A national civil protection agency needs a folding heavy-lift quadcopter frame to carry medicine, pumps and rope to places cut off by flood or landslip. It buys by open tender for its regional depots, 150 frames a year. Crews bring the craft in a van and ready it beside the road. The agency buys rotor units, battery packs, electronics and cargo gear separately, and will make the cargo bar to suit the frame. Depots do their own repairs with hand tools and a drill, so a spare leg must fit any corner.

Each of the four rotor units has two propellers, one above the other, of up to 52 inches. It clamps on a round seat, 50 mm outside and 46 mm inside. Its axis stands 57 mm beyond the seat's end, its lower blades turn 80 to 130 mm below the seat's axis, and its upper ones at least 80 mm above it.

The maker is a small machine shop. Its mills have three axes, and this volume doesn't carry forging dies or injection moulds.

| Need | Target or limit |
|---|---|
| Payload; take-off mass | 100 kg; 168 kg |
| Load in flight, and landing on four feet | 2 g |
| Bare frame | 15 kg at most |
| Folded, without rotor units | 950 x 1,100 x 700 mm at most |
| Blades to frame, and to each other | 20 mm at least |
| Two packs, 316 x 178 mm in plan, 16 kg each | lift out upward, covers left on |
| Load carried below | 400 x 500 mm, 350 mm high |
| Tilt before tipping, centre of mass 500 mm up | 25° at least |
| Ground pressure at rest, fully loaded | 80 kPa at most |
| Leads to each rotor unit | four of 8 mm, protected |
| Opening and locking | one person, no tools; no play; two actions to release |
| Weather | −10 to 40 °C, rain, sea air |

# The design

**What 168 kg asks of four arms**

1. *Load cases.* At 2 g each rotor axis lifts 2 × 168 × 9.81 / 4 = 824 N. On landing at 2 g each foot takes the same. These two cases size the frame.

2. *Reach.* A 52 inch propeller is 1,321 mm across. I put the rotor axes at least 1,490 mm apart, which leaves 169 mm between discs. Rigid arms can't then fit a 950 mm van space, so each arm folds. The rotor stands 600 mm from the hinge, which must carry 824 × 0.6 = 494 N m.

**Folding past each other, not into the ground**

3. *Arms fold level.* Folding down loses: the arm's axis is 533 mm above ground and the rotor 600 mm out. Folded level, arms from the two ends lie beside the fuselage. Their hinges are 774 mm apart along it and each arm reaches 543 mm, so they overlap by about 310 mm. End A's hinges therefore stand 201 mm from the corner and end B's 145 mm, and the arms lie side by side. B folds first and opens last.

4. *Carbon tube, 50 x 46 mm.* The seat fixes the section. Outside its sleeve the arm bears 824 × 515 / 3,480 = 122 MPa, and the stub leaving its corner 824 × 727 / 3,480 = 172 MPa. Aluminium would survive once, but with less margin for fatigue, and 2.8 m of it weighs 2.3 kg against 1.3 kg. Glass plies, beaded glue lines and anodised metal keep carbon off aluminium in sea air.

5. *The hinge pin stands 22 mm beside the tube's axis.* On the axis it would stand in the leads' way; here they pass through a 28 mm hole in the tongue. Thrust presses the upper cheek's end and pulls on the pin in the lower cheek: 494 / 0.049 = 10 kN. The pin is 12 mm hardened 420 stainless in bronze bushes. The halves are milled 7075-T6, each clamped by two M4 screws and secured by two blind rivets. Bonded aluminium liners keep the clamps from crushing the tubes.

**A lock that a hand can close**

6. *Toggle latch.* A threaded collar round the joint would need about 4 × 494 / 0.055 = 36 kN to keep it shut, and at 30 mm radius, with a friction of 0.15, over 160 N m for its thread alone. A toggle multiplies the hand instead. Its 68 mm lever ends 3.7° past dead centre. The link is 0.7 mm too long for the shut latch: about 0.25 mm takes up play, and 0.45 mm at 4.5 kN/mm gives 2 kN of preload. At 60 mm from the pin that presses the arm open with 120 N m.

7. *Two actions.* A spring plunger drops into the ear pin's head as the lever shuts. Release means pulling its knob, then swinging the lever.

8. *Hand torque.* No axis is driven. Disc springs give the fold about 3 N m of friction, or 6 N at the arm's tip. Closing the lever should take about 45 N at its hook, still to be measured.

**A fuselage that doesn't twist**

9. *Closed boxes.* Welding would soften 6061-T6 where stress peaks. Instead, 36 x 62 mm extruded 6063 channels are bonded and screwed to a 2.5 mm bottom plate, which closes them. Bulkheads keep their ends square. A long beam sees 824 × 745 mm = 614 N m, about 115 MPa across the cargo nuts' holes.

10. *Corner blocks.* Milled blocks are bonded between the bottom plate and 4 mm upper plates. The moment of 824 × 0.801 = 660 N m, over 65 mm between plates, puts 10 kN into each. Should a bond fail, a 7075 pin takes over: its 14 mm shank bears on the upper plate, and its 24 mm head on the bottom one, at about 200 MPa.

11. *Packs hang between the beams.* On the deck they would sit 160 mm higher. Hangers are 5052, which folds at 1.5 mm radius; trays are laser-cut 6061, slotted for straps. The hoods begin behind the bays. The cargo bar bolts to four M6 nuts on each long beam, in the 52 mm gap between bays.

**Standing on slopes and turf**

12. *Legs rake 23°.* Upright legs would stand 166 mm from the centreline and tip at 18°. Raked, they stand 325 mm out and tip at 33°. Carbon braces 232 mm above ground stop them spreading. At 2 g a cross brace pulls 490 N, and the 32 x 28 mm leg bears about 70 MPa at its rivet holes.

13. *Feet are 80 mm square.* 412 N on 6,330 mm² is 65 kPa, once the pads, 1.5 mm proud, have sunk into the turf; 70 mm feet would give 85.

**Making 150 a year**

- Blocks, hinge halves, levers, sockets and fittings: milled from bar, with inside radii for ordinary cutters and angled faces cut in tilted set-ups.
- Plates, trays, hangers and side covers: laser cut, then broken by 0.3 mm along outlines, windows and slots, because square edges would cut the hands that lift out a pack. The corner pins' holes are left alone, to keep their full bearing. The model doesn't show the broken edges yet. Hangers are then folded, and anodising comes last.
- Pins, links, liners and foot cups: turned. The steel ones are hardened, and running or pressed shanks ground.
- Beams and legs: sawn and drilled.
- Hoods: vacuum-formed ASA, with sloping walls to leave the tool.
- Bought: carbon tubes cut and drilled, bushes, springs, plungers, rivets, clinch nuts, grommets, standoffs, clips, rubber pads, arm straps and screws.

**Leads**

- From each end bay, leads pass the corner pin with 16 mm on either side, then run through stub, tongue and arm.
- Leads from end to end run inside the long beams, through grommets.

**Assembly**

1. Bond stubs, corner pins and liners into their places.
2. Screw the standoffs to the bottom plate, bond the blocks to it and screw on the leg sockets.
3. Fit nuts and bulkheads to the beams; bond and screw the beams down.
4. Bond, screw and rivet the upper plates.
5. Fit the battery bays.
6. Clamp and rivet the hinge halves, then drop in the hinge pins.
7. Fit the latches and set their preload by the link, 0.2 mm a turn.
8. Join legs and braces, tighten and rivet the collars, then fit the feet.
9. Screw on the hoods.

**Service**

- An outer arm comes off with its hinge pin and lever pin.
- A leg comes out downward once its foot and upper bolt are off and one rivet is drilled out. All four legs are alike.

**Check against the brief**

- Payload, take-off mass and 2 g in flight: to be tested. The sums hold for a single load, but fatigue at the rivets' and cargo nuts' holes is still to be worked out, and the hinge pin's bending, estimated at 370 MPa, and the bonds need a proof load.
- 2 g landing: to be tested. The tubes hold by calculation; the brace clamps' grip is unproven.
- Frame mass: to be tested on the scales; estimated at 13 kg.
- Folded size: met, 850 x 981 x 619 mm of 950 x 1,100 x 700.
- Blade clearance: met, 24 mm at end B's legs for 20.
- Packs: met, with 1.3 mm each side at the hanger screws.
- Load space: met, 478 x 573 mm between the brace fittings and 398 mm under the trays, for 400 x 500 x 350.
- Tilt: met, 33° for 25°.
- Ground pressure: met, 65 kPa of 80.
- Leads: room met, as four of 8 mm need 19.3 mm and the tongue's hole has 28; their life at the fold is to be tested.
- No tools, and two actions to release: met. Hand force for one person, and no play: to be tested.
- Leg fits any corner, with depot tools: met.
- Depots' own repairs: missed at the corners and beams, which are bonded.
- Weather: to be tested.
- 150 a year: the processes need no forging dies or injection moulds, but the machine hours aren't worked out yet.

**Trade-offs, and what they leave open**

- The lower butt starts to part at about 200 N m by estimate, and full hover gives 247. The pins stay loaded on one side, so this costs stiffness and shouldn't bring play. That isn't settled: before release either the latch's preload rises, or the hinge's stiffness and fatigue with the butt parted are worked out.
- Only 1.3 mm of plate remains outside the edge screws. Their tear-out, should the bond fail, needs a sum.
- Bonded corners and beams are not a depot repair, though depots do their own. I ask the agency whether a frame with a damaged corner or beam may come back to the maker.
- Hinge clamp screws need a torque driver, at 1.6 N m, because the sleeves are thin.
- A folded arm with its rotor unit on needs a strap, or it can swing out and hit someone: the hinge's friction holds only 6 N at the tip. The frame is to come with one for each side, not in the model yet, 25 mm wide, 1 m long and at most 2 mm thick, with a cam buckle. It goes round the long beam and both folded arms: down between end A's pack and the hanger, where there is 3.5 mm, and out through the hanger's window nearest the middle. It is drawn up snug and no further, or it pulls end A's arm in against end B's. It helps only if the crew puts it on, and it comes off before the arms open. So the hazard stays open: a catch that holds the folded arm by itself has to be designed, or the agency asked whether a strap will do.
- Breaking the laser-cut edges by hand adds work to every frame.

**Open points**

- Corner and beam repair: the model that follows has no corner or beam that a depot can change. Unless the agency lets damaged frames come back to the maker, a bolted corner has to be worked out that carries the 660 N m without a bond, and beams that come off without breaking one. Release waits for its answer.

design.py (build123d, millimetres) builds the pieces and their assembly, and ends with product, the parts list, where each made piece names the folder of its shop programs. Its other words: bodies: what moves as one, the first standing still; joins: how the copies of a body hold; joints: a tree, each at 0 in the pose drawn; stops: copies that meet at the end of a range; loops: pins that close a linkage; order: each copy with the way it comes from, and how far; show: about six seconds of the product at work; carries: the load of its use; yearly: how many are made in a year; spec: the ratings, loads, sizes and flows of such a product; tools: tool points with their payload. Part 1 of 3:

FILE: design.py
"""Folding heavy-lift quadcopter frame, standing on its feet with its four arms folded."""
from math import acos, asin, atan2, cos, degrees, dist, hypot, radians, sin, tan

from build123d import *


# ---------------------------------------------------------------- fuselage
HALF_WIDTH, HALF_LENGTH = 199, 352
GROUND_CLEARANCE = 500
PLATE, UPPER_PLATE = 2.5, 4
BEAM_WIDTH = 36
BEAM_DEPTH, BEAM_WALL = 62, 2
RAIL_WIDTH, RAIL_HEIGHT, RAIL_TAP = 5.5, 8, 8.5  # thick lower edges of the channel, tapped M3
BEAM_END_GAP = 0.6
INNER_X, INNER_Y = HALF_WIDTH - BEAM_WIDTH, HALF_LENGTH - BEAM_WIDTH
BEAM_X, BEAM_Y = HALF_WIDTH - BEAM_WIDTH / 2, HALF_LENGTH - BEAM_WIDTH / 2
BEAM_Z = GROUND_CLEARANCE + PLATE
ARM_Z = BEAM_Z + BEAM_DEPTH / 2
BEAM_TOP = BEAM_Z + BEAM_DEPTH
DECK_Z = BEAM_TOP + UPPER_PLATE
PLATE_CORNER_X = 194
OPENING_R = 25  # the bottom plate's opening, where an end beam meets a corner block; above the cross brace
EDGE_ROW, SCREW_ROW = 15, 8.5  # from the middle of a beam
EDGE_SCREWS_Y, LAST_OUTER_Y, LAST_INNER_Y = (17.5, 51, 178.5, 214), 261.5, 244
EDGE_SCREWS_X = (0, 88)
BULKHEAD_X, BULKHEAD_Y, STANDOFF_X, STANDOFF_Y = 111.5, 249, 133.5, 273.5
STANDOFF_D = 7
BULKHEAD, BULKHEAD_GAP, BULKHEAD_FOOT, BULKHEAD_HOLE, BULKHEAD_TAP = 8, 0.2, 10, 20, 11
OVAL_Y, OVAL_LENGTH, OVAL_WIDTH = 132.5, 22, 10
GROMMET_Y, GROMMET_HOLE, GROMMET_LIP = 230, 20, 1.2  # cable way into the long beams
CLEAR = {3: 3.4, 4: 4.5, 5: 5.5, 6: 6.6}  # clearance holes
PITCH = {3: 0.5, 4: 0.7, 5: 0.8, 6: 1, 8: 1.25}
CLINCH = {4: (5.4, 7.9, 2), 6: (8.7, 11, 4)}  # self-clinching nuts: hole, body's diameter and height
CARGO_THREAD, CARGO_PITCH = 6, (13, 30)  # a hard point on top of each long beam, between the bays
PRESS_HOLE = 10  # in the outer wall, for the punch that sets a hanger's nut
COVER_Y, COVER_LENGTH, COVER = 115, 175, 1
COVER_HEIGHT, COVER_CORNER = 54, 5
RIVET_HOLE = 4.9  # blind rivet ISO 15983 4.8
UPPER_PLATE_START, RIVETS_X, RIVETS_Y = 165, range(15, 96, 20), (175, 192)

# ---------------------------------------------------------------- corners: u along the stub, v across it toward the latch
CORNER_X, CORNER_Y, STUB_ANGLE = 166, 307, 34.5
BLOCK_BACK, BLOCK_NOSE, BLOCK_WIDTH, BOSS_END = -22.5, 37, 58, 74
BLOCK_SEAT, CABLE_PASSAGE = -12, 42
BLOCK_SCREW_U, BLOCK_SCREW_V = 15.5, 24.5
BLOCK_TAP = 13
CORNER_PIN_U, CORNER_PIN_HOLE, CORNER_HEAD_HOLE, CORNER_PIN_PLAY = 6, 14, 24, 0.04
CORNER_PIN_LENGTH, CORNER_PIN_HEAD = BEAM_DEPTH + UPPER_PLATE - 0.1, PLATE - 0.1  # both ends stay just inside the plates
TUBE_D, TUBE_BORE = 50, 46  # 50 mm arm tube, the seat of clamp-on rotor units
GLUE_LINE = 0.15  # epoxy with glass beads, between the tube's glass ply and anodised, primed metal: no carbon touches aluminium
BLOCK_BORE = TUBE_D + 2 * GLUE_LINE
LINER_D, LINER_BORE, LINER_LENGTH = TUBE_BORE - 2 * GLUE_LINE, 42, 70
HINGE_U = {"A": 201, "B": 145}
FOLDED = {"A": 120.9, "B": 129.7}
ARM_TIP = 543
TIP_HOLES, TIP_HOLE_D = (5, 57), 3.5

# ---------------------------------------------------------------- fold hinge: x along the open arm, y toward the latch
SLEEVE_D, CLAMP_BORE = 55, 50.1
PIVOT = (0, -22)
KNUCKLE_R, TONGUE_SLANT, BUTT_X = 10, 21, 11
TONGUE_GAP = 0.3
BUTT_END_Y, BUTT_RELIEF = -3, 1  # the cheeks butt close to the pin, so that thrust loads the pin more than the latch
FULL_FOLD = 133.5  # the ribs of the two halves meet
SLOT_HALF, CHEEK_TOP, END_PLAY = 20, 29, 0.2  # the play is that before hard anodising
CHEEK_Y, GUSSET_END_Y, GUSSET_ANGLE, LEVER_NOTCH_X = 16, -18, 40, 0
RIB_Y, RIB_HALF = 28, 8
MILL_R = 4.2  # inside corners of the hinge halves
LUG_Y, LUG_R, LUG_PITCH, SLIT = 31.5, 4.5, 16, 1.5
FIXED_END, MOVING_END = -69.5, 85
FIXED_SEAT, MOVING_SEAT = -15, 15
SLIT_SAW, SLIT_IN_Y, SLIT_RUN = 50, 22, 28
SLEEVE_RIVET_X, SLEEVE_RIVET_HOLE = 46, 3.1  # blind rivets ISO 15983 3, above and below, through sleeve, tube and liner
FIXED_PASSAGE, TONGUE_PASSAGE, TONGUE_PASSAGE_Y = 38, 28, 3
CHEEK_POCKET_X, CHEEK_POCKET_WIDTH, CHEEK_POCKET_DEPTH = (-38, 7), 18, 1.5
PIN_D, PIN_RUN = 12, 11.97
PIVOT_BORE, PIN_HEAD_D, PIN_FILLET = 14, 13.97, 0.4
PIN_THREAD, PIN_THREAD_LENGTH, PIN_RELIEF_D, PIN_RELIEF, PIN_CLIP = 8, 13, 6.2, 2, 5
PIN_KEY, PIN_KEY_DEPTH, PIN_KEY_PILOT, PIN_KEY_DRILLED = 5, 4, 5.1, 6
E_CLIP, CLIP, CLIP_GROOVE, CLIP_TIP = {4: 9, 5: 11}, 0.7, 0.75, 1.5  # DIN 6799: outside by groove diameter, thickness, groove, shaft left beyond it
BUSH_LENGTH, CHEEK_BUSH, BUSH_FLANGE_D, BUSH_FLANGE = 12, 9, 20, 1  # flanged bronze bushes 12 x 14
DISC_SPRING, DISC_COUNT = (12.2, 23, 1.6), 2  # DIN 2093 23 x 12.2 x 1.25 in series, 1.85 high when free, 1.4 kN as fitted
TONGUE_HALF = SLOT_HALF - BUSH_FLANGE - END_PLAY / 2
ARM_DROP = END_PLAY / 2  # the springs hold the tongue down on the lower cheek
PIN_SHOULDER = SLOT_HALF - END_PLAY
PIN_HEAD = CHEEK_TOP - PIN_SHOULDER
SPRING_SEAT = CHEEK_TOP + BUSH_FLANGE
WASHER_SEAT = SPRING_SEAT + DISC_COUNT * DISC_SPRING[2]
PIN_SHANK = PIN_SHOULDER + WASHER_SEAT

# ---------------------------------------------------------------- latch: s along the lever, w away from the arm
LATCH_Y = 38
LEVER_PIVOT, LEVER_LUG_R, LEVER_LUG_ROOT = (2.5, LATCH_Y), 5.5, -22
EAR, EAR_R, EAR_ROOT = (18, LATCH_Y), 5.2, 36
EAR_SLOT, EAR_SLOT_BREAK_X = 6.8, 13
EAR_POCKET_DEPTH, EAR_POCKET_R = 1, 1.4
EAR_POCKET = [(22.5, 29), (32, 29), (22.5, 37.5)]
LEVER_LENGTH = 68
LEVER_HEEL = (74, -5.4)  # lands on the sleeve's rib
LEVER_OUTLINE = [(-5.5, -5.5, 5), (14, -6.2, 20), (30, -3.8, 20), (*LEVER_HEEL, 2), (85.5, -3, 3), (85, 9, 5), (96.5, 20.3, 4),
                 (108.6, 20.8, 3.1), (110, 16.8, 0.4), (111.5, 17.2, 0.4), (111, 23, 2), (95.5, 22.6, 5), (81, 8.2, 6), (65.5, 12.4, 9),
                 (56.5, 8.3, 7), (47, 13.4, 5), (33, 12.7, 20), (11, 12.5, 3), (-5.5, 3.5, 5)]
LEVER_HEIGHTS = [(34, 17), (43, 13), (51, 13), (59, 9.5)]  # (s, half height)
ROOT_STEP_AT, ROOT_STEP_ANGLE, ROOT_STEP = 6, 45, 1  # the cheeks step down round the pivot
FORK_HALF, FORK_END, FORK_R, GROOVE_HALF, CHANNEL_FLOOR, WEB_START = 8.2, 34, 3.2, 3.2, 6.6, 7
LANYARD_HOLE, LANYARD_HOLE_D = (47.5, 9.4), 2.5
SMALL_PIN, SMALL_PIN_RUN = 5, 4.97
EAR_PIN_D, EAR_HEAD_D, EAR_HEAD_TOP_D, EAR_HEAD_RIM, EAR_HEAD = 5.02, 10, 4.8, 1, 3.2
HEAD_WAY, HEAD_WAY_TOP = (8.5, 21), 11.5  # recess in the lever's upper cheek for the ear pin's head
LEVER_PIN_HEAD_D, LEVER_PIN_HEAD, LEVER_PIN_FLOAT, LEVER_CLIP = 7.5, 1.2, 0.2, 4
BARREL_HOLE, BARREL_D, BARREL_LENGTH = 7.5, 7.46, 19
LINK_SCREW_D, LINK_SCREW_LENGTH = 3, 6
LINK_D = 4
LINK_START, LINK_END, FINE_PITCH, FINE_LENGTH, COARSE_LENGTH = 4.5, 57, 0.5, 9, 12  # the stud stands at mid travel, 0.6 of link length each way
LINK_KEY, LINK_KEY_DEPTH, LINK_KEY_PILOT, LINK_KEY_DRILLED = 2, 2.5, 2.05, 3.5
EYE_D, EYE_WIDTH, EYE_HOLE, EYE_SHANK_D, EYE_END = 9, 6.5, 5.2, 6.4, 10
LOCK_THREAD, LOCK_THREAD_LENGTH, LOCK_PIN_D, LOCK_STROKE = 6, 12, 3, 3.5  # self-returning index plunger M6
LOCK_HOLE_D, LOCK_HOLE_DEPTH, LOCK_GAP = 4, 2.5, 1.3  # the plunger has 0.5 of room each way
LOCK_SHIFT = 0.5  # the preload draws the ear pin so far toward the lever's pivot
# The link is longer than the shut latch has room for, by the play of all its pins and by what hinge pin, butts, link and lever give
# at 4.5 kN a mm. That is 2 kN of preload, which takes all play out of the open arm; passing dead centre gives back a tenth of it
LATCH_PLAY, LATCH_STRAIN = 0.25, 0.45

# ---------------------------------------------------------------- battery bays
BAY_Y, TRAY_LENGTH, TRAY_WIDTH, TRAY_CORNER = 118, 180, 322, 2
TRAY_Z = 406
TRAY_SLOT, TRAY_SLOT_PITCH, TRAY_SLOT_COUNT = (43, 14), (56.2, 28.1), (5, 6)
TRAY_HOLE_PITCH = (28.5, 166.5)
HANGER, HANGER_LIP, HANGER_INSIDE = 1.5, 8.5, 181
HANGER_RADIUS = 1.5
HANGER_SCREW_PITCH, HANGER_WINDOW, HANGER_WINDOW_PITCH, HANGER_WINDOW_Z = (140, 28), (42, 66), 54, 56
STRIP_WIDTH = 25
STRIP_HEIGHT, STRIP_POCKET_DEPTH, STRIP_SIDE_Y, STRIP_TAP = 8, 5, (39, 83), 8
STRIP_POCKET, STRIP_POCKETS_Y, STRIP_POCKET_X = (30, 12), (21.5, 57), 148
TRAY_SCREWS_X, TRAY_SCREW_PITCH = (140.5, 155), 77
STRIP_X = INNER_X - HANGER - STRIP_WIDTH / 2
STRIP_Z = TRAY_Z - STRIP_HEIGHT
HANGER_HEIGHT = BEAM_TOP - STRIP_Z

# ---------------------------------------------------------------- hoods: tiers of the inside as (half outline, height, inset)
HOOD_WALL, HOOD_EDGE_R, HOOD_PLAN_R, HOOD_CORNER_R = 2, 3, 10, 12
HOOD_START = BAY_Y + HANGER_INSIDE / 2 + HANGER
HOOD_BACK, HOOD_BACK_DRAFT, HOOD_BACK_R = HOOD_START + HOOD_WALL + 1, 4, 1.5
HOOD_SKIRT = ([(178, 100), (178, 294.5), (153, 331)], 20, 4)
HOOD_TIERS = {"A": [HOOD_SKIRT, ([(122.5, 120), (122.5, 283), (96, 321)], 12, 11)],
              "B": [HOOD_SKIRT, ([(131.5, 120), (131.5, 281), (106, 321)], 12, 11), ([(86.5, 150), (86.5, 244.5), (57.5, 284.5)], 3.5, 3.5)]}
CROWN = ([(77.5, 210.5), (77.5, 250), (54, 305)], 16, 17)  # a third tier on hood A
TURRET, TURRET_R, TURRET_HEIGHT, TURRET_DRAFT, DUCT_R, DUCT_Z, DUCT_END_X = (156, 229), 16, 20, 10, 13, 16, 105
HOOD_SCREWS, HOOD_HEAD_HOLE = [(189, 218), (45, 342)], 9

# ---------------------------------------------------------------- undercarriage
LEG_D, LEG_HEADING = 32, 40.4
LEG_BORE, LEG_RAKE = 28, 23
LEG_SEAT, LEG_BOLT, LEG_BOLT_D = 12, 22, 5
SOCKET_D, SOCKET_BORE, SOCKET_END, SOCKET_BLEND = 36, 32.2, 50, 5
FLANGE_LENGTH, FLANGE_WIDTH, FLANGE_CORNER = 41, 59, 5
FLANGE, FLANGE_NOSE_U, FLANGE_NOSE_R = 5, 5, 25.2
BRACE_D, BRACE_X, BRACE_Y = 22, 252.5, 305.7
BRACE_BORE, BRACE_CLAMP_BORE, BRACE_SHORT = 19, 22.1, 21
CROSS_SHORT, CROSS_SADDLE_D = 5, 22.5  # the cross brace is saddle-cut round the long one, and reaches three hole diameters past its bolt
BRANCH_D, FITTING_SLIT = 26, 1
COLLAR_SPAN, COLLAR_BRANCH, COLLAR_BLEND = (-19, 26), 55, 3
COLLAR_RIB_Y, COLLAR_RIB_HALF, COLLAR_RIB_BACK = 20, 5.5, 18.4
COLLAR_SCREWS_X, COLLAR_SCREW_Y, COLLAR_NOTCHES_X, COLLAR_NOTCH = (34, 50.5), 16.5, (24, 45), (3.2, 3)
TEE_D, TEE_RUN, TEE_BRANCH, TEE_BLEND, TEE_PIN_X = 27, 38, 46.5, 8, 16
TEE_LUG_X, TEE_LUG_Y, TEE_LUG_HALF, TEE_SCREWS_X, TEE_SCREW_Y = 26, 19, 5, (30.5, 41.5), 16
TEE_RUN_BORE, TEE_BRANCH_BORE = BRACE_D, 22.3  # the run is H7 on the h9 brace and closes first; the branch, where the screws sit, is wider and closes after it
TEE_GROOVES_X, TEE_GROOVE, TEE_GROOVE_DEPTH = (25.6, 36), 0.8, 0.4
FOOT_SIDE, FOOT_CORNER, FOOT_OFFSET, FOOT_RECESS_D = 80, 9, 6.3, 29
FOOT_THICK, FOOT_BEVEL, FOOT_RECESS, PAD_D, PAD_THICK, FOOT_SINK_D = 8, 3, 2.5, 28, 4, 13.5
CUP_SEAT, CUP_END, CUP_TAP = 14, 48, 6
SOLE_Z = PAD_THICK - FOOT_RECESS
LEG_RUN = (GROUND_CLEARANCE - SOLE_Z - FOOT_THICK) / cos(radians(LEG_RAKE))
LEG_LENGTH = LEG_RUN - LEG_SEAT - CUP_SEAT
LEAD_IN, FORK_EDGE, PIN_EDGE = 0.5, 0.4, 0.3


# ---------------------------------------------------------------- plane geometry
def polar(origin, length, angle):
    return origin[0] + length * cos(radians(angle)), origin[1] + length * sin(radians(angle))


def heading(a, b):
    return degrees(atan2(b[1] - a[1], b[0] - a[0]))


def turned(point, angle, about=(0, 0)):
    return polar(about, dist(about, point), heading(about, point) + angle)


def at_x(point, angle, x):
    """Where the line through point at that angle reaches x."""
    return x, point[1] + (x - point[0]) * tan(radians(angle))


def at_y(point, angle, y):
    return point[0] + (y - point[1]) / tan(radians(angle)), y


def crossing(a, angle_a, b, angle_b):
    """Where two lines meet."""
    return polar(a, dist(a, b) * sin(radians(angle_b - heading(a, b))) / sin(radians(angle_b - angle_a)), angle_a)


def on_stub(u, v):
    """A point of the corner as x, y of the fuselage."""
    return polar(polar((CORNER_X, CORNER_Y), u, STUB_ANGLE), v, STUB_ANGLE + 90)


def all_four(points):
    """The points and their images in the other three quarters."""
    return list(dict.fromkeys((sx * x + 0, sy * y + 0) for x, y in points for sy in (-1, 1) for sx in (-1, 1)))


def both_sides(half):
    """A closed outline from its half at +x."""
    return half + [(-x, *rest) for x, *rest in half[::-1]]


def both_ends(half):
    return half + [(x, -y, *rest) for x, y, *rest in half[::-1]]


def outline(corners):
    """A sketch through corners (x, y) or (x, y, radius)."""
    points = [tuple(c[:2]) for c in corners]
    clockwise = sum(a[0] * b[1] - b[0] * a[1] for a, b in zip(points, points[1:] + points[:1])) < 0
    with BuildSketch(mode=Mode.PRIVATE) as shape:
        Polygon(*(points[::-1] if clockwise else points), align=None)
        for x, y, *radius in corners:
            if radius and radius[0]:
                fillet(shape.vertices().sort_by_distance((x, y, 0))[0], radius[0])
    return shape.sketch


def seam(part, keep):
    """The curved edges of a part, other than circles, whose middle passes the test."""
    return [e for e in part.edges() if e.geom_type not in (GeomType.LINE, GeomType.CIRCLE) and keep(e @ 0.5)]


def facing(origin, direction):
    return Plane(origin=origin, z_dir=direction)


def drilled(d, depth):
    """A blind drilled hole along -z with its 118 degree point."""
    with BuildPart(mode=Mode.PRIVATE) as hole:
        revolve(Plane.XZ * outline([(0, 0), (d / 2, 0), (d / 2, -depth), (0, -depth - d / 2 / tan(radians(59)))]), Axis.Z)
    return hole.part


def pin_hole(d, half, edge=PIN_EDGE):
    """A through hole along z with a lead-in at the faces above and below."""
    with BuildPart(mode=Mode.PRIVATE) as hole:
        revolve(Plane.XZ * outline(both_ends([(0, half), (d / 2 + edge, half), (d / 2, half - edge)])), Axis.Z)
    return hole.part


def arc_lead_in(centre, radius, angles, z, up):
    """What a chamfer takes off a round lug between two angles, at its face z that looks up (1) or down (-1)."""
    section = outline([(radius - FORK_EDGE, z), (radius + FORK_EDGE, z), (radius + FORK_EDGE, z - 2 * up * FORK_EDGE)])
    with BuildPart(mode=Mode.PRIVATE) as edge:
        revolve(Pos(*centre) * Rot(0, 0, angles[0]) * (Plane.XZ * section), Axis((*centre, 0), (0, 0, 1)), angles[1] - angles[0])
    return edge.part


def tapped(d, depth):
    """A blind tapped hole along -z: the thread at its major diameter, the tap drill three pitches deeper."""
    pitch = PITCH[d]
    core, bottom = (d - pitch) / 2, depth + 3 * pitch
    with BuildPart(mode=Mode.PRIVATE) as hole:
        revolve(Plane.XZ * outline([(0, 0), (d / 2, 0), (d / 2, -depth), (core, -depth), (core, -bottom), (0, -bottom - core / tan(radians(59)))]), Axis.Z)
    return hole.part


def turned_piece(profile):
    """A piece turned about z from its (radius, z) profile."""
    with BuildPart(mode=Mode.PRIVATE) as part:
        revolve(Plane.XZ * outline([(0, profile[0][1]), *profile, (0, profile[-1][1])]), Axis.Z)
    return part.part


def plain_pin(d, length, edge=PIN_EDGE):
    return [(d / 2 - edge, -length / 2), (d / 2, edge - length / 2), (d / 2, length / 2 - edge), (d / 2 - edge, length / 2)]


def clip_end(d, groove_d, z):
    """The last of a pin's profile: the groove for an E-clip from z on, and the tip behind it."""
    behind, tip = z + CLIP_GROOVE, z + CLIP_GROOVE + CLIP_TIP
    return [(d / 2, z), (groove_d / 2, z), (groove_d / 2, behind), (d / 2, behind), (d / 2, tip - LEAD_IN), (d / 2 - LEAD_IN, tip)]


UP = (Align.CENTER, Align.CENTER, Align.MIN)
DOWN = (Align.CENTER, Align.CENTER, Align.MAX)

# ---------------------------------------------------------------- hole patterns of one quarter of the fuselage
LONG_EDGE_HOLES = ([(BEAM_X + EDGE_ROW, y) for y in (*EDGE_SCREWS_Y, LAST_OUTER_Y)]
                   + [(BEAM_X - EDGE_ROW, y) for y in (*EDGE_SCREWS_Y, LAST_INNER_Y)])
END_EDGE_HOLES = [(x, BEAM_Y + side * EDGE_ROW) for x in EDGE_SCREWS_X for side in (-1, 1)]
LONG_BEAM_SCREWS = [(BEAM_X + SCREW_ROW, STANDOFF_Y), *[(BEAM_X + side * SCREW_ROW, BULKHEAD_Y) for side in (1, -1)]]
END_BEAM_SCREWS = [(STANDOFF_X, BEAM_Y + SCREW_ROW), *[(BULKHEAD_X, BEAM_Y + side * SCREW_ROW) for side in (1, -1)]]
BLOCK_SCREWS = all_four([(BLOCK_SCREW_U, BLOCK_SCREW_V)])
CORNER_HOLES = LONG_BEAM_SCREWS + END_BEAM_SCREWS + [on_stub(*p) for p in BLOCK_SCREWS]
CORNER_PIN = on_stub(CORNER_PIN_U, 0)
LONG_RIVETS = [(BEAM_X + side * SCREW_ROW, y) for y in RIVETS_Y for side in (-1, 1)]
END_RIVETS = [(x, BEAM_Y - SCREW_ROW) for x in RIVETS_X]
OUTER_CORNER = [(*at_x(on_stub(0, -BLOCK_WIDTH / 2), STUB_ANGLE, HALF_WIDTH), 3), (*on_stub(BLOCK_NOSE, -BLOCK_WIDTH / 2), 1), (PLATE_CORNER_X, HALF_LENGTH, 3)]
INNER_CORNER = [(*at_x(on_stub(BLOCK_BACK, 0), STUB_ANGLE + 90, INNER_X), 3), (*at_y(on_stub(BLOCK_BACK, 0), STUB_ANGLE + 90, INNER_Y), 3)]
LONG_BEAM_HALF = at_x(on_stub(0, -BLOCK_WIDTH / 2 - BEAM_END_GAP), STUB_ANGLE, BEAM_X)[1]
END_BEAM_HALF = at_y(on_stub(0, BLOCK_WIDTH / 2 + BEAM_END_GAP), STUB_ANGLE, BEAM_Y)[0]
CARGO_NUTS = [(BEAM_X + side * CARGO_PITCH[0] / 2, CARGO_PITCH[1] / 2) for side in (-1, 1)]
HANGER_SCREWS = [(y, ARM_Z + z) for y, z in all_four([(HANGER_SCREW_PITCH[0] / 2, HANGER_SCREW_PITCH[1] / 2)])]
TRAY_SCREWS = [(x, k * TRAY_SCREW_PITCH) for x in TRAY_SCREWS_X for k in (-1, 0, 1)]
STRIP_SCREWS_Y = sorted(side * y for y in STRIP_SIDE_Y for side in (-1, 1))


# ---------------------------------------------------------------- fuselage
def bottom_plate_sketch():
    with BuildSketch(mode=Mode.PRIVATE) as plan:
        add(outline(both_ends(both_sides(OUTER_CORNER))))
        add(outline(both_ends(both_sides([INNER_CORNER[0], (*INNER_CORNER[1][:2], OPENING_R)]))), mode=Mode.SUBTRACT)
        with Locations(*all_four([(BEAM_X, OVAL_Y)])):
            SlotOverall(OVAL_LENGTH, OVAL_WIDTH, rotation=90, mode=Mode.SUBTRACT)
        with Locations(*all_four(LONG_EDGE_HOLES + END_EDGE_HOLES)):
            Circle(CLEAR[3] / 2, mode=Mode.SUBTRACT)
        with Locations(*all_four(CORNER_HOLES)):
            Circle(CLEAR[4] / 2, mode=Mode.SUBTRACT)
    return plan.sketch


def make_bottom_plate():
    with BuildPart() as part:
        extrude(bottom_plate_sketch(), PLATE)
        with Locations(*all_four([CORNER_PIN])):
            Hole(CORNER_HEAD_HOLE / 2)  # over the leg socket's flange
    return part.part


def upper_plate_sketch():
    with BuildSketch(mode=Mode.PRIVATE) as plan:
        add(outline([(INNER_X, UPPER_PLATE_START, 2), (HALF_WIDTH, UPPER_PLATE_START, 2), *OUTER_CORNER,
                     (BEAM_END_GAP, HALF_LENGTH, 1), (BEAM_END_GAP, INNER_Y, 1), *INNER_CORNER[::-1]]))
        with Locations(*CORNER_HOLES, *HOOD_SCREWS):
            Circle(CLEAR[4] / 2, mode=Mode.SUBTRACT)
    return plan.sketch


def make_upper_plate():
    """Laps one corner block and both its beams; turned over for the other hand"""
    with BuildPart() as part:
        extrude(upper_plate_sketch(), UPPER_PLATE)
        with Locations(CORNER_PIN):
            Hole(CORNER_PIN_HOLE / 2)
        with Locations(*LONG_RIVETS, *END_RIVETS):
            Hole(RIVET_HOLE / 2)
    return part.part


HALF_CHANNEL = [(BEAM_WIDTH / 2 - BEAM_WALL, BEAM_DEPTH - BEAM_WALL), (BEAM_WIDTH / 2 - BEAM_WALL, RAIL_HEIGHT + RAIL_WIDTH - BEAM_WALL),
                (BEAM_WIDTH / 2 - RAIL_WIDTH, RAIL_HEIGHT), (BEAM_WIDTH / 2 - RAIL_WIDTH, 0), (BEAM_WIDTH / 2, 0), (BEAM_WIDTH / 2, BEAM_DEPTH)]
CHANNEL = both_sides(HALF_CHANNEL)  # open below: the bottom plate, bonded and screwed on, closes it to a box


def along_beam(points, long):
    """Holes of one quarter as (along, across) on a beam whose outer wall is at +y."""
    local = [(y, x - BEAM_X) if long else (x, y - BEAM_Y) for x, y in points]
    return list(dict.fromkeys((side * a + 0, b) for a, b in local for side in (-1, 1)))


HANGER_NUTS = [(bay + y, z - BEAM_Z) for bay in (-BAY_Y, BAY_Y) for y, z in HANGER_SCREWS]
GROMMETS = [(side * GROMMET_Y, BEAM_DEPTH / 2) for side in (-1, 1)]
HOOD_NUTS = {"long": along_beam(HOOD_SCREWS[:1], True), "end": along_beam(HOOD_SCREWS[1:], False)}
# holes by diameter in the top, and by side (-1 inner, 1 outer) and diameter in the walls
BEAMS = {"long": dict(half=LONG_BEAM_HALF, mitre=STUB_ANGLE, edge=along_beam(LONG_EDGE_HOLES, True),
                      top={CLEAR[4]: along_beam(LONG_BEAM_SCREWS, True), CLINCH[4][0]: HOOD_NUTS["long"], RIVET_HOLE: along_beam(LONG_RIVETS, True),
                           CLINCH[CARGO_THREAD][0]: along_beam(CARGO_NUTS, True)},
                      walls={(-1, CLINCH[4][0]): HANGER_NUTS, (-1, GROMMET_HOLE): GROMMETS, (1, PRESS_HOLE): HANGER_NUTS}),
         "end": dict(half=END_BEAM_HALF, mitre=90 - STUB_ANGLE, edge=along_beam(END_EDGE_HOLES, False),
                     top={CLEAR[4]: along_beam(END_BEAM_SCREWS, False), CLINCH[4][0]: HOOD_NUTS["end"], RIVET_HOLE: along_beam(END_RIVETS, False)}, walls={})}


def beam(half, mitre, edge, top, walls):
    with BuildPart() as part:
        extrude(Plane.YZ * outline(CHANNEL), half + BEAM_WIDTH, both=True)
        for side in (-1, 1):
            split(bisect_by=facing((side * half, 0, 0), (side * cos(radians(mitre)), -sin(radians(mitre)), 0)), keep=Keep.BOTTOM)
        with Locations(*[facing((x, y, 0), (0, 0, -1)) for x, y in edge]):
            add(tapped(3, RAIL_TAP), mode=Mode.SUBTRACT)
        for d, points in top.items():
            with Locations(*[(x, y, BEAM_DEPTH) for x, y in points]):
                Hole(d / 2, BEAM_WALL)
        for (side, d), points in walls.items():
            with Locations(*[facing((x, side * BEAM_WIDTH / 2, z), (0, side, 0)) for x, z in points]):
                Hole(d / 2, BEAM_WALL)
    return part.part


def make_long_beam():
    return beam(**BEAMS["long"])


def make_end_beam():
    return beam(**BEAMS["end"])


def cover_sketch():
    return outline(both_ends(both_sides([(COVER_LENGTH / 2, COVER_HEIGHT / 2, COVER_CORNER)])))


def make_side_cover():
    """Taped to the long beam's outer wall beside a bay, over the holes by which the hanger's nuts are set or changed."""
    with BuildPart() as part:
        extrude(cover_sketch(), COVER)
    return part.part


def bulkhead_sketch():
    wide, narrow = BEAM_WIDTH / 2 - BEAM_WALL - BULKHEAD_GAP, BEAM_WIDTH / 2 - RAIL_WIDTH - BULKHEAD_GAP
    return outline(both_sides([(narrow, 0, 1), (narrow, BULKHEAD_FOOT, MILL_R), (wide, BULKHEAD_FOOT + wide - narrow, 1), (wide, BEAM_DEPTH - BEAM_WALL, 1)]))


BULKHEAD_CENTRE = (0, (BEAM_DEPTH - BEAM_WALL) / 2)
BULKHEAD_THREADS = [facing((side * SCREW_ROW, (1 + up) * BULKHEAD_CENTRE[1], 0), (0, up, 0)) for up in (-1, 1) for side in (-1, 1)]


def make_bulkhead():
    """Keeps a beam's open end square when the rotors twist the frame; two screws through the beam's top place it while its bond sets"""
    with BuildPart() as part:
        extrude(bulkhead_sketch(), BULKHEAD / 2, both=True)
        with Locations(BULKHEAD_CENTRE):
            Hole(BULKHEAD_HOLE / 2)
        with Locations(*BULKHEAD_THREADS):
            add(tapped(4, BULKHEAD_TAP), mode=Mode.SUBTRACT)
    return part.part


def make_corner_block():
    """Bonded, pinned and screwed between the plates, it holds the bonded, pinned stub; leads pass through it into the end bay."""
    with BuildPart() as part:
        with BuildSketch(Plane.YZ.offset(BLOCK_BACK)):
            Rectangle(BLOCK_WIDTH, BEAM_DEPTH)
        extrude(amount=BLOCK_NOSE - BLOCK_BACK)
        with BuildSketch(Plane.YZ.offset(BLOCK_NOSE)):
            Circle(SLEEVE_D / 2)
        extrude(amount=BOSS_END - BLOCK_NOSE)
        add(tube_seat(BOSS_END, BLOCK_SEAT, BLOCK_BORE), mode=Mode.SUBTRACT)
        with Locations(Plane.YZ):
            Hole(CABLE_PASSAGE / 2)
        with Locations((CORNER_PIN_U, 0)):
            add(pin_hole(CORNER_PIN_HOLE, BEAM_DEPTH / 2), mode=Mode.SUBTRACT)
        with Locations(*[facing((u, v, side * BEAM_DEPTH / 2), (0, 0, side)) for u, v in BLOCK_SCREWS for side in (-1, 1)]):
            add(tapped(4, BLOCK_TAP), mode=Mode.SUBTRACT)
    return part.part


CORNER_PIN_R, CORNER_HEAD_R = (CORNER_PIN_HOLE - CORNER_PIN_PLAY) / 2, (CORNER_HEAD_HOLE - CORNER_PIN_PLAY) / 2
CORNER_PIN_PROFILE = [(CORNER_HEAD_R - PIN_EDGE, -CORNER_PIN_HEAD), (CORNER_HEAD_R, PIN_EDGE - CORNER_PIN_HEAD), (CORNER_HEAD_R, 0), (CORNER_PIN_R, 0),
                      (CORNER_PIN_R, CORNER_PIN_LENGTH - PIN_EDGE), (CORNER_PIN_R - PIN_EDGE, CORNER_PIN_LENGTH)]


def make_corner_pin():
    """Backs up the block's bond: its head bears in the bottom plate, shut in between block and leg socket, and its tip in the upper plate"""
    with BuildPart() as part:
        add(turned_piece(CORNER_PIN_PROFILE))
    return part.part


def tube_seat(mouth, seat, d):
    """A bore along x from its mouth, which has a lead-in, to the shoulder that the tube stops on."""
    inward = LEAD_IN if seat > mouth else -LEAD_IN
    with BuildPart(mode=Mode.PRIVATE) as bore:
        revolve(outline([(mouth, 0), (mouth, d / 2 + LEAD_IN), (mouth + inward, d / 2), (seat, d / 2), (seat, 0)]), Axis.X)
    return bore.part


LINER_RIVET = SLEEVE_RIVET_X - MOVING_SEAT


def make_liner():
    """Bonded into a carbon tube, so that the clamp can't crush it"""
    with BuildPart() as part:
        with BuildSketch():
            Circle(LINER_D / 2)
            Circle(LINER_BORE / 2, mode=Mode.SUBTRACT)
        extrude(amount=LINER_LENGTH)
        chamfer(part.edges().filter_by(GeomType.CIRCLE).group_by(SortBy.RADIUS)[-1], LEAD_IN)
        with Locations(Plane.YZ.shift_origin((0, 0, LINER_RIVET))):
            Hole(SLEEVE_RIVET_HOLE / 2)
    return part.part


# ---------------------------------------------------------------- battery bays
def tray_sketch():
    with BuildSketch(mode=Mode.PRIVATE) as plan:
        RectangleRounded(TRAY_WIDTH, TRAY_LENGTH, TRAY_CORNER)
        with GridLocations(*TRAY_SLOT_PITCH, *TRAY_SLOT_COUNT):
            SlotOverall(*TRAY_SLOT, mode=Mode.SUBTRACT)
        with GridLocations(*TRAY_HOLE_PITCH, 3, 2):
            Circle(CLEAR[3] / 2, mode=Mode.SUBTRACT)
        with Locations(*all_four(TRAY_SCREWS)):
            Circle(CLEAR[3] / 2, mode=Mode.SUBTRACT)
    return plan.sketch


def make_tray():
    with BuildPart() as part:
        extrude(tray_sketch(), PLATE)
    return part.part


STRIP_POCKETS = [(STRIP_POCKET_X - STRIP_X, side * y) for y in STRIP_POCKETS_Y for side in (-1, 1)]
STRIP_HOLES = [(x - STRIP_X, y) for x, y in TRAY_SCREWS]


def strip_sketch():
    return outline(both_ends(both_sides([(STRIP_WIDTH / 2, TRAY_LENGTH / 2, TRAY_CORNER)])))


def make_tray_strip():
    with BuildPart() as part:
        extrude(strip_sketch(), STRIP_HEIGHT)
        with BuildSketch():
            with Locations(*STRIP_POCKETS):
                SlotOverall(*STRIP_POCKET, rotation=90)
        extrude(amount=STRIP_POCKET_DEPTH, mode=Mode.SUBTRACT)
        with Locations(*STRIP_HOLES):
            Hole(3 / 2)
        with Locations(*[facing((STRIP_WIDTH / 2, y, STRIP_HEIGHT / 2), (1, 0, 0)) for y in STRIP_SCREWS_Y]):
            add(tapped(3, STRIP_TAP), mode=Mode.SUBTRACT)
    return part.part


def hanger_openings():
    with BuildSketch(mode=Mode.PRIVATE) as openings:
        with Locations(*[(k * HANGER_WINDOW_PITCH, HANGER_WINDOW_Z) for k in (-1, 0, 1)]):
            RectangleRounded(*HANGER_WINDOW, 10)
        with Locations(*[(y, z - STRIP_Z) for y, z in HANGER_SCREWS]):
            Circle(CLEAR[4] / 2)
        with Locations(*[(y, STRIP_HEIGHT / 2) for y in STRIP_SCREWS_Y]):
            Circle(CLEAR[3] / 2)
    return openings.sketch


def make_hanger():
    """Side wall of a battery bay; its two lips guide the pack. The web lies on z = 0, y is up."""
    inner, outer = HANGER_INSIDE / 2, HANGER_INSIDE / 2 + HANGER
    section = both_sides([(outer, 0, HANGER_RADIUS + HANGER), (outer, HANGER_LIP), (inner, HANGER_LIP), (inner, HANGER, HANGER_RADIUS)])
    with BuildPart() as part:
        extrude(Plane.XZ * outline(section), HANGER_HEIGHT, dir=(0, 1, 0))
        extrude(hanger_openings(), HANGER, dir=(0, 0, 1), mode=Mode.SUBTRACT)
    return part.part


# ---------------------------------------------------------------- hoods
def grown(points, by):
    """A counter-clockwise polygon with every side moved outward."""
    sides = [(polar(a, by, heading(a, b) - 90), heading(a, b)) for a, b in zip(points, points[1:] + points[:1])]
    return [crossing(*before, *after) for before, after in zip(sides[-1:] + sides, sides)]


def hood_tier(half, height, inset, level, wall):
    """One step of a hood, its foot sunk into the step below."""
    plan, lean = both_sides(half), wall * tan(atan2(height, inset) / 2)
    sunk = wall + (HOOD_EDGE_R if level else 0)
    with BuildPart(mode=Mode.PRIVATE) as tier:
        loft([Plane.XY.offset(z) * outline([(*p, HOOD_PLAN_R + wall) for p in grown(plan, by)])
              for z, by in ((level + wall - sunk, lean + sunk * inset / height), (level + wall + height, lean - inset))], ruled=True)
        fillet(tier.edges().group_by(Axis.Z)[-1], HOOD_EDGE_R + wall)
    return tier.part


def hood_form(end, wall=0):
    """The room under a hood, or with wall the body that its skin encloses."""
    with BuildPart(mode=Mode.PRIVATE) as form:
        level = 0
        for half, height, inset in HOOD_TIERS[end]:
            add(hood_tier(half, height, inset, level, wall))
            level += height
        outward = Vector(0, -cos(radians(HOOD_BACK_DRAFT)), sin(radians(HOOD_BACK_DRAFT)))
        back = facing(Vector(0, HOOD_BACK, 0) + outward * wall, outward)
        split(bisect_by=back, keep=Keep.BOTTOM)
        fillet([e for e in form.faces().sort_by(Axis.Y)[0].edges() if (e @ 0.5).Z > 0.01], HOOD_BACK_R + wall)
        if end == "A":
            add(hood_tier(*CROWN, level, wall))
            for side in (-1, 1):
                add(antenna_turret(side, wall))
            split(bisect_by=back, keep=Keep.BOTTOM)
    return form.part


def antenna_turret(side, wall):
    """Seat for a positioning antenna, with the duct that takes its lead inboard."""
    foot = HOOD_SKIRT[1] - HOOD_EDGE_R
    top = HOOD_SKIRT[1] + TURRET_HEIGHT + wall
    base_r = TURRET_R + wall + HOOD_EDGE_R * tan(radians(TURRET_DRAFT))
    with BuildPart(mode=Mode.PRIVATE) as turret:
        with Locations((side * TURRET[0], TURRET[1], foot)):
            Cone(base_r, base_r - (top - foot) * tan(radians(TURRET_DRAFT)), top - foot, align=UP)
        fillet(turret.edges().sort_by(Axis.Z)[-1], HOOD_EDGE_R + wall)
        with BuildSketch(Plane.YZ.offset(side * TURRET[0])):
            with Locations((TURRET[1], DUCT_Z)):
                Circle(DUCT_R + wall)
            split(bisect_by=Plane.XZ.offset(-foot), keep=Keep.BOTTOM)
        extrude(amount=-side * (TURRET[0] - DUCT_END_X))
    return turret.part


def hood_rim():
    return outline(both_sides([(HALF_WIDTH, HOOD_START, 3), (HALF_WIDTH, HALF_LENGTH, HOOD_CORNER_R)]))


HOOD_HOLES = {CLEAR[4]: both_sides(HOOD_SCREWS),
              HOOD_HEAD_HOLE: both_sides(LONG_BEAM_SCREWS[:2] + END_BEAM_SCREWS[:2] + [on_stub(BLOCK_SCREW_U, v * BLOCK_SCREW_V) for v in (-1, 1)])}


def hood(end):
    with BuildPart() as part:
        extrude(hood_rim(), HOOD_WALL)
        add(hood_form(end, HOOD_WALL))
        add(hood_form(end), mode=Mode.SUBTRACT)
        for d, points in HOOD_HOLES.items():
            with Locations(*points):
                Hole(d / 2, HOOD_WALL)
    return part.part


def make_hood_a():
    return hood("A")


def make_hood_b():
    return hood("B")


# ---------------------------------------------------------------- fold hinge
TONGUE_POINT = polar(PIVOT, KNUCKLE_R, 180 - TONGUE_SLANT)
FLOOR_POINT = polar(PIVOT, KNUCKLE_R + TONGUE_GAP, 180 - TONGUE_SLANT)
FACE_ANGLE = 90 - TONGUE_SLANT
FIXED_LUGS = [(FIXED_END + LUG_R + k * LUG_PITCH, LUG_Y) for k in (0, 1)]
MOVING_LUGS = [(MOVING_END - LUG_R - k * LUG_PITCH, -LUG_Y) for k in (0, 1)]
RIB_CORNER = at_y(FLOOR_POINT, FACE_ANGLE, -RIB_Y)
FOLDED_RIB = turned((PIVOT[0], -RIB_Y), -FULL_FOLD, PIVOT)
STOP_LAND = [at_y(FOLDED_RIB, -FULL_FOLD, -RIB_Y), crossing(FOLDED_RIB, -FULL_FOLD, FLOOR_POINT, FACE_ANGLE)]  # the moving half's rib lies flat on it
FORK_MOUTH, LUG_TIP, EAR_TIP = (-80, 0), (0, 100), (50, 155)  # the arcs of cheek, lever lug and ear that have a lead-in
FOLD_LIMIT = {"A": 126.28, "B": FULL_FOLD}  # an A arm comes to rest on the B arm where that stands; with B out of its way it goes on to FULL_FOLD


def tangent_from(point, centre, radius, side):
    return polar(centre, radius, heading(centre, point) + side * degrees(acos(radius / dist(centre, point))))


def clamp_lugs(lugs):
    """Two round lugs on a rib's edge, with a cove between them and a run-out behind."""
    (x0, y), (x1, _) = lugs
    side, way = (1 if y > 0 else -1), (1 if x1 > x0 else -1)
    cove = ((x0 + x1) / 2, y + side * ((LUG_R + MILL_R) ** 2 - (LUG_PITCH / 2) ** 2) ** 0.5)
    run_out = (x1 + way * ((LUG_R + MILL_R) ** 2 - (RIB_Y + MILL_R - LUG_Y) ** 2) ** 0.5, side * (RIB_Y + MILL_R))
    touch = lambda lug, centre: polar(lug, LUG_R, heading(lug, centre))
    start, root = (x0 - way * LUG_R, y), side * (RIB_Y - 2)
    with BuildSketch(mode=Mode.PRIVATE) as plan:
        with BuildLine():
            ThreePointArc(start, (x0, y + side * LUG_R), touch(lugs[0], cove))
            ThreePointArc(touch(lugs[0], cove), (cove[0], cove[1] - side * MILL_R), touch(lugs[1], cove))
            ThreePointArc(touch(lugs[1], cove), (x1, y + side * LUG_R), touch(lugs[1], run_out))
            RadiusArc(touch(lugs[1], run_out), (run_out[0], side * RIB_Y), -side * way * MILL_R)
            Polyline((run_out[0], side * RIB_Y), (run_out[0], root), (start[0], root), start)
        make_face()
    return plan.sketch


def clamp_slit(lugs):
    """What the slitting saw sweeps."""
    x, y = lugs[0]
    way, side = (1 if x > 0 else -1), (1 if y > 0 else -1)
    with BuildSketch(mode=Mode.PRIVATE) as plan:
        with Locations((x, side * (SLIT_IN_Y + SLIT_SAW / 2))):
            SlotCenterToCenter(2 * (SLIT_RUN - LUG_R), SLIT_SAW)
    return plan.sketch


def clamp_holes(lugs, half, d):
    """Clearance above the slit, thread below it."""
    with BuildPart(mode=Mode.PRIVATE) as holes:
        with Locations(*lugs):
            Cylinder(CLEAR[d] / 2, half, align=UP)
            Cylinder(d / 2, half, align=DOWN)
    return holes.part


def cheek_sketch():
    gusset = polar(PIVOT, BUTT_X, 225)
    with BuildSketch(mode=Mode.PRIVATE) as plan:
        add(outline([(FIXED_END, -CHEEK_Y), (*at_y(gusset, 135, -CHEEK_Y), 8), gusset, PIVOT, (BUTT_X, PIVOT[1]),
                     (BUTT_X, BUTT_END_Y), (BUTT_X - BUTT_RELIEF, CHEEK_Y, 2), (FIXED_END, CHEEK_Y)]))
        with Locations(PIVOT):
            Circle(BUTT_X)
    return plan.sketch


def fixed_rib_sketch():
    root, front = (LEVER_LUG_ROOT, RIB_Y), LEVER_PIVOT[0] + LEVER_LUG_R
    with BuildSketch(mode=Mode.PRIVATE) as plan:
        add(outline([(FIXED_END, -RIB_Y), RIB_CORNER, at_x(FLOOR_POINT, FACE_ANGLE, front), (front, LATCH_Y), LEVER_PIVOT,
                     tangent_from(root, LEVER_PIVOT, LEVER_LUG_R, -1), (*root, 8), (FIXED_END, RIB_Y)]))
        with Locations(LEVER_PIVOT):
            Circle(LEVER_LUG_R)
        add(clamp_lugs(FIXED_LUGS))
    return plan.sketch


def cheek_pocket_sketch():
    back, front = CHEEK_POCKET_X
    return outline(both_ends([(back, CHEEK_POCKET_WIDTH / 2, MILL_R), (front, CHEEK_POCKET_WIDTH / 2, MILL_R)]))


def fixed_half_form():
    """The fixed half before the tongue's slot and the bores are cut."""
    with BuildPart(mode=Mode.PRIVATE) as part:
        with BuildSketch(Plane.YZ.offset(FIXED_END)):
            Circle(SLEEVE_D / 2)
        extrude(amount=BUTT_X - FIXED_END)
        split(bisect_by=facing((*FLOOR_POINT, 0), (*polar((0, 0), 1, -TONGUE_SLANT), 0)), keep=Keep.BOTTOM)
        notch = outline([(LEVER_NOTCH_X, CHEEK_Y, MILL_R), (BUTT_X, CHEEK_Y), (BUTT_X, RIB_Y), (LEVER_NOTCH_X, RIB_Y)])
        extrude(notch, CHEEK_TOP, both=True, mode=Mode.SUBTRACT)
        extrude(cheek_sketch(), CHEEK_TOP, both=True)
        extrude(fixed_rib_sketch(), RIB_HALF, both=True)
    return part.part

def make_fixed_half():
    with BuildPart() as part:
        add(fixed_half_form())
        slot = [STOP_LAND[1], at_y(FOLDED_RIB, -FULL_FOLD, -LATCH_Y), (2 * BUTT_X, -LATCH_Y), (2 * BUTT_X, RIB_Y + 1), at_y(FLOOR_POINT, FACE_ANGLE, RIB_Y + 1)]
        extrude(outline(slot), SLOT_HALF, both=True, mode=Mode.SUBTRACT)
        for side in (-1, 1):
            extrude(Plane.XY.offset(side * CHEEK_TOP) * cheek_pocket_sketch(), CHEEK_POCKET_DEPTH, both=True, mode=Mode.SUBTRACT)
            add(arc_lead_in(PIVOT, BUTT_X, FORK_MOUTH, side * SLOT_HALF, -side), mode=Mode.SUBTRACT)
            add(arc_lead_in(LEVER_PIVOT, LEVER_LUG_R, LUG_TIP, side * RIB_HALF, side), mode=Mode.SUBTRACT)
        add(tube_seat(FIXED_END, FIXED_SEAT, CLAMP_BORE), mode=Mode.SUBTRACT)
        with Locations(Plane.YZ):
            Hole(FIXED_PASSAGE / 2)
        extrude(clamp_slit(FIXED_LUGS), SLIT / 2, both=True, mode=Mode.SUBTRACT)
        add(clamp_holes(FIXED_LUGS, RIB_HALF, 4), mode=Mode.SUBTRACT)
        with Locations(PIVOT):
            add(pin_hole(PIVOT_BORE, CHEEK_TOP), mode=Mode.SUBTRACT)
        with Locations(LEVER_PIVOT):
            add(pin_hole(SMALL_PIN, RIB_HALF), mode=Mode.SUBTRACT)
        with Locations((-SLEEVE_RIVET_X, 0)):
            Hole(SLEEVE_RIVET_HOLE / 2)
    return part.part


GUSSET_POINT = polar(PIVOT, KNUCKLE_R, GUSSET_ANGLE - 90)


def tongue_sketch():
    with BuildSketch(mode=Mode.PRIVATE) as plan:
        add(outline([PIVOT, GUSSET_POINT, at_y(GUSSET_POINT, GUSSET_ANGLE, GUSSET_END_Y), at_y(TONGUE_POINT, FACE_ANGLE, 0), TONGUE_POINT]))
        with Locations(PIVOT):
            Circle(KNUCKLE_R)
    return plan.sketch


def moving_rib_sketch():
    root = (EAR_ROOT, RIB_Y)
    ramp = heading(root, tangent_from(root, EAR, EAR_R, 1))
    tip = crossing(TONGUE_POINT, FACE_ANGLE, root, ramp)
    with BuildSketch(mode=Mode.PRIVATE) as plan:
        add(outline([PIVOT, GUSSET_POINT, (*at_y(GUSSET_POINT, GUSSET_ANGLE, -RIB_Y), MILL_R), (MOVING_END, -RIB_Y), (MOVING_END, RIB_Y), (*root, 8), (*tip, EAR_R), TONGUE_POINT]))
        with Locations(PIVOT):
            Circle(KNUCKLE_R)
        add(clamp_lugs(MOVING_LUGS))
    return plan.sketch


EAR_SLOT_FLOOR = [(EAR_ROOT + 10, RIB_Y), (EAR_SLOT_BREAK_X, RIB_Y), at_x((EAR_SLOT_BREAK_X, RIB_Y), 45, 0)]


def ear_pocket_sketch():
    return outline([(*p, EAR_POCKET_R) for p in EAR_POCKET])


def moving_half_form():
    """The moving half before its bores, slots and pockets are cut."""
    with BuildPart(mode=Mode.PRIVATE) as part:
        with BuildSketch(Plane.YZ.offset(MOVING_END)):
            Circle(SLEEVE_D / 2)
        extrude(amount=-MOVING_END - 2 * KNUCKLE_R)
        split(bisect_by=facing((*TONGUE_POINT, 0), (*polar((0, 0), 1, -TONGUE_SLANT), 0)), keep=Keep.TOP)
        behind = outline([PIVOT, TONGUE_POINT, at_y(TONGUE_POINT, FACE_ANGLE, -LATCH_Y), (0, -LATCH_Y)])
        extrude(behind, SLEEVE_D, both=True, mode=Mode.SUBTRACT)
        for side in (-1, 1):
            with Locations((BUTT_X, 0, side * (TONGUE_HALF + KNUCKLE_R))):
                Box(SLEEVE_D, SLEEVE_D, 2 * KNUCKLE_R, align=(Align.MAX, Align.CENTER, Align.CENTER), mode=Mode.SUBTRACT)
        extrude(tongue_sketch(), TONGUE_HALF, both=True)
        extrude(moving_rib_sketch(), RIB_HALF, both=True)
    return part.part


def make_moving_half():
    with BuildPart() as part:
        add(moving_half_form())
        add(tube_seat(MOVING_END, MOVING_SEAT, CLAMP_BORE), mode=Mode.SUBTRACT)
        with Locations(facing((0, TONGUE_PASSAGE_Y, 0), (1, 0, 0))):
            Hole(TONGUE_PASSAGE / 2)
        far = 2 * LATCH_Y
        extrude(outline([*EAR_SLOT_FLOOR, (0, far), (EAR_SLOT_FLOOR[0][0], far)]), EAR_SLOT / 2, both=True, mode=Mode.SUBTRACT)
        extrude(clamp_slit(MOVING_LUGS), SLIT / 2, both=True, mode=Mode.SUBTRACT)
        add(clamp_holes(MOVING_LUGS, RIB_HALF, 4), mode=Mode.SUBTRACT)
        for side in (-1, 1):
            extrude(Plane.XY.offset(side * RIB_HALF) * ear_pocket_sketch(), EAR_POCKET_DEPTH, both=True, mode=Mode.SUBTRACT)
            add(arc_lead_in(EAR, EAR_R, EAR_TIP, side * RIB_HALF, side), mode=Mode.SUBTRACT)
        with Locations(PIVOT):
            add(pin_hole(PIVOT_BORE, TONGUE_HALF), mode=Mode.SUBTRACT)
        with Locations(EAR):
            add(pin_hole(SMALL_PIN, RIB_HALF, LEAD_IN), mode=Mode.SUBTRACT)
        with Locations((SLEEVE_RIVET_X, 0)):
            Hole(SLEEVE_RIVET_HOLE / 2)
    return part.part


PIN_THREAD_END = PIN_SHANK + PIN_THREAD_LENGTH
PIN_GROOVE = PIN_THREAD_END + LEAD_IN
PIN_PROFILE = [(PIN_HEAD_D / 2 - LEAD_IN, -PIN_HEAD), (PIN_HEAD_D / 2, LEAD_IN - PIN_HEAD), (PIN_HEAD_D / 2, 0), (PIN_RUN / 2, 0, PIN_FILLET),
               (PIN_RUN / 2, PIN_SHANK - LEAD_IN), (PIN_RUN / 2 - LEAD_IN, PIN_SHANK), (PIN_RELIEF_D / 2, PIN_SHANK), (PIN_RELIEF_D / 2, PIN_SHANK + PIN_RELIEF),
               (PIN_THREAD / 2, PIN_SHANK + PIN_RELIEF), (PIN_THREAD / 2, PIN_THREAD_END - 1), (PIN_RELIEF_D / 2, PIN_THREAD_END), *clip_end(PIN_RELIEF_D, PIN_CLIP, PIN_GROOVE)]


def make_hinge_pin():
    """Drops in from above, and its head, greased in the upper cheek, rests on the tongue. Below, nut and washer are tight on the shank's end, with a clip
    behind them; the shank's length sets the springs, which draw the tongue down on the lower cheek. That friction holds a folded arm."""
    with BuildPart() as part:
        add(turned_piece(PIN_PROFILE))
        with Locations(facing((0, 0, -PIN_HEAD), (0, 0, -1))):
            add(drilled(PIN_KEY_PILOT, PIN_KEY_DRILLED), mode=Mode.SUBTRACT)
        with BuildSketch(Plane.XY.offset(-PIN_HEAD)):
            RegularPolygon(PIN_KEY / 2, 6, major_radius=False)
        extrude(amount=PIN_KEY_DEPTH, mode=Mode.SUBTRACT)
    return part.part


# ---------------------------------------------------------------- latch
LATCH_SQUEEZE = degrees((LATCH_PLAY + LATCH_STRAIN) / (LATCH_Y - PIVOT[1]))  # the shut latch presses the arm so far on after the butts have met
SHUT_EAR = turned(EAR, LATCH_SQUEEZE, PIVOT)
HEEL_DROP = RIB_Y - turned(LEVER_PIVOT, -LATCH_SQUEEZE, PIVOT)[1]
LOCK_ANGLE = LATCH_SQUEEZE + degrees(asin(HEEL_DROP / hypot(*LEVER_HEEL))) - heading((0, 0), LEVER_HEEL)  # the heel lands 3.7 degrees past dead centre
LINK_LENGTH = dist(polar(LEVER_PIVOT, LEVER_LENGTH, LOCK_ANGLE), SHUT_EAR)  # unloaded
LOCK_POINT = polar((0, 0), dist(LEVER_PIVOT, EAR) - LOCK_SHIFT, heading(LEVER_PIVOT, SHUT_EAR) - LOCK_ANGLE)  # on the lever, over the ear pin when the latch is shut
LEVER_HALF = LEVER_HEIGHTS[0][1]
ROOT_HALF = LEVER_HALF - ROOT_STEP
LEVER_BORES = [((0, 0), SMALL_PIN, ROOT_HALF), ((LEVER_LENGTH, 0), BARREL_HOLE, LEVER_HEIGHTS[-1][1])]
LEVER_BACK, LEVER_TIP = LEVER_OUTLINE[0][0] - 1, max(p[0] for p in LEVER_OUTLINE) + 1


def lever_sketch():
    return outline(LEVER_OUTLINE)


def lever_channel_sketch():
    """The fork, with the recess in its upper cheek, and the link's groove, as s and height."""
    mouth, wall = (LEVER_BACK - 6, FORK_HALF), [(FORK_END, FORK_HALF, FORK_R), (FORK_END, GROOVE_HALF), (LEVER_TIP, GROOVE_HALF)]
    recess = [(HEAD_WAY[0], FORK_HALF), *[(s, HEAD_WAY_TOP, FORK_R) for s in HEAD_WAY], (HEAD_WAY[1], FORK_HALF)]
    return outline([mouth, *recess, *both_ends([mouth, *wall])[1:]])


def lever_form():
    side_view = outline(both_ends([(LEVER_BACK, LEVER_HALF), *LEVER_HEIGHTS, (LEVER_TIP, LEVER_HEIGHTS[-1][1])]))
    root = Rot(0, 0, ROOT_STEP_ANGLE) * outline(both_ends([(-LEVER_HALF, LEVER_HALF), (ROOT_STEP_AT, LEVER_HALF)]))
    with BuildPart(mode=Mode.PRIVATE) as part:
        extrude(lever_sketch(), LEVER_HALF, both=True)
        extrude(Plane.XZ * side_view, LEVER_LENGTH, both=True, mode=Mode.INTERSECT)
        for side in (-1, 1):
            extrude(Plane.XY.offset(side * LEVER_HALF) * root, ROOT_STEP, both=True, mode=Mode.SUBTRACT)
    return part.part


def make_lever():
    """Only its upper cheek is tapped for the plunger; shut, its two cheeks cover both ends of the ear pin."""
    with BuildPart() as part:
        add(lever_form())
        extrude(Plane.XZ.offset(-CHANNEL_FLOOR) * lever_channel_sketch(), LEVER_LENGTH, dir=(0, -1, 0), mode=Mode.SUBTRACT)
        fork = outline(both_ends([(LEVER_BACK - 6, FORK_HALF), (WEB_START, FORK_HALF, FORK_R)]))
        extrude(Plane.XZ * fork, LEVER_LENGTH, both=True, mode=Mode.SUBTRACT)
        for point, d, half in LEVER_BORES:
            with Locations(point):
                add(pin_hole(d, half), mode=Mode.SUBTRACT)
        with Locations(LANYARD_HOLE):
            Hole(LANYARD_HOLE_D / 2)
        with Locations((*LOCK_POINT, LEVER_HALF)):
            Hole(LOCK_THREAD / 2, LEVER_HALF - HEAD_WAY_TOP)
    return part.part


def make_lever_left():
    with BuildPart() as part:
        add(mirror(make_lever(), about=Plane.XY, mode=Mode.PRIVATE))
    return part.part


LINK_PROFILE = [(r, x + (LINK_START + LINK_END) / 2) for r, x in plain_pin(LINK_D, LINK_END - LINK_START, LEAD_IN)]


def make_link():
    """Differential stud along x, from the ear pin's axis: a fine thread in the eye and a coarse one in the barrel, 0.2 mm to a turn of its key."""
    with BuildPart() as part:
        revolve(outline([(LINK_START, 0), *[(x, r) for r, x in LINK_PROFILE], (LINK_END, 0)]), Axis.X)
        with Locations(Plane.YZ.offset(LINK_END)):
            add(drilled(LINK_KEY_PILOT, LINK_KEY_DRILLED), mode=Mode.SUBTRACT)
        with BuildSketch(Plane.YZ.offset(LINK_END)):
            RegularPolygon(LINK_KEY / 2, 6, major_radius=False)
        extrude(amount=-LINK_KEY_DEPTH, mode=Mode.SUBTRACT)
    return part.part


def make_link_eye():
    """Turns on the ear pin, inside the ear's slot; its shank lies along x"""
    with BuildPart() as part:
        Sphere(EYE_D / 2, rotation=(0, 90, 0))
        with BuildSketch(Plane.YZ):
            Circle(EYE_SHANK_D / 2)
        extrude(amount=EYE_END)
        Box(2 * EYE_END, 2 * EYE_D, EYE_WIDTH, mode=Mode.INTERSECT)
        Hole(EYE_HOLE / 2)
        with Locations(Plane.YZ.offset(EYE_END)):
            Hole(LINK_D / 2, EYE_END)
    return part.part


BARREL_PROFILE = plain_pin(BARREL_D, BARREL_LENGTH)
EAR_PIN_LENGTH = 2 * RIB_HALF - 0.2
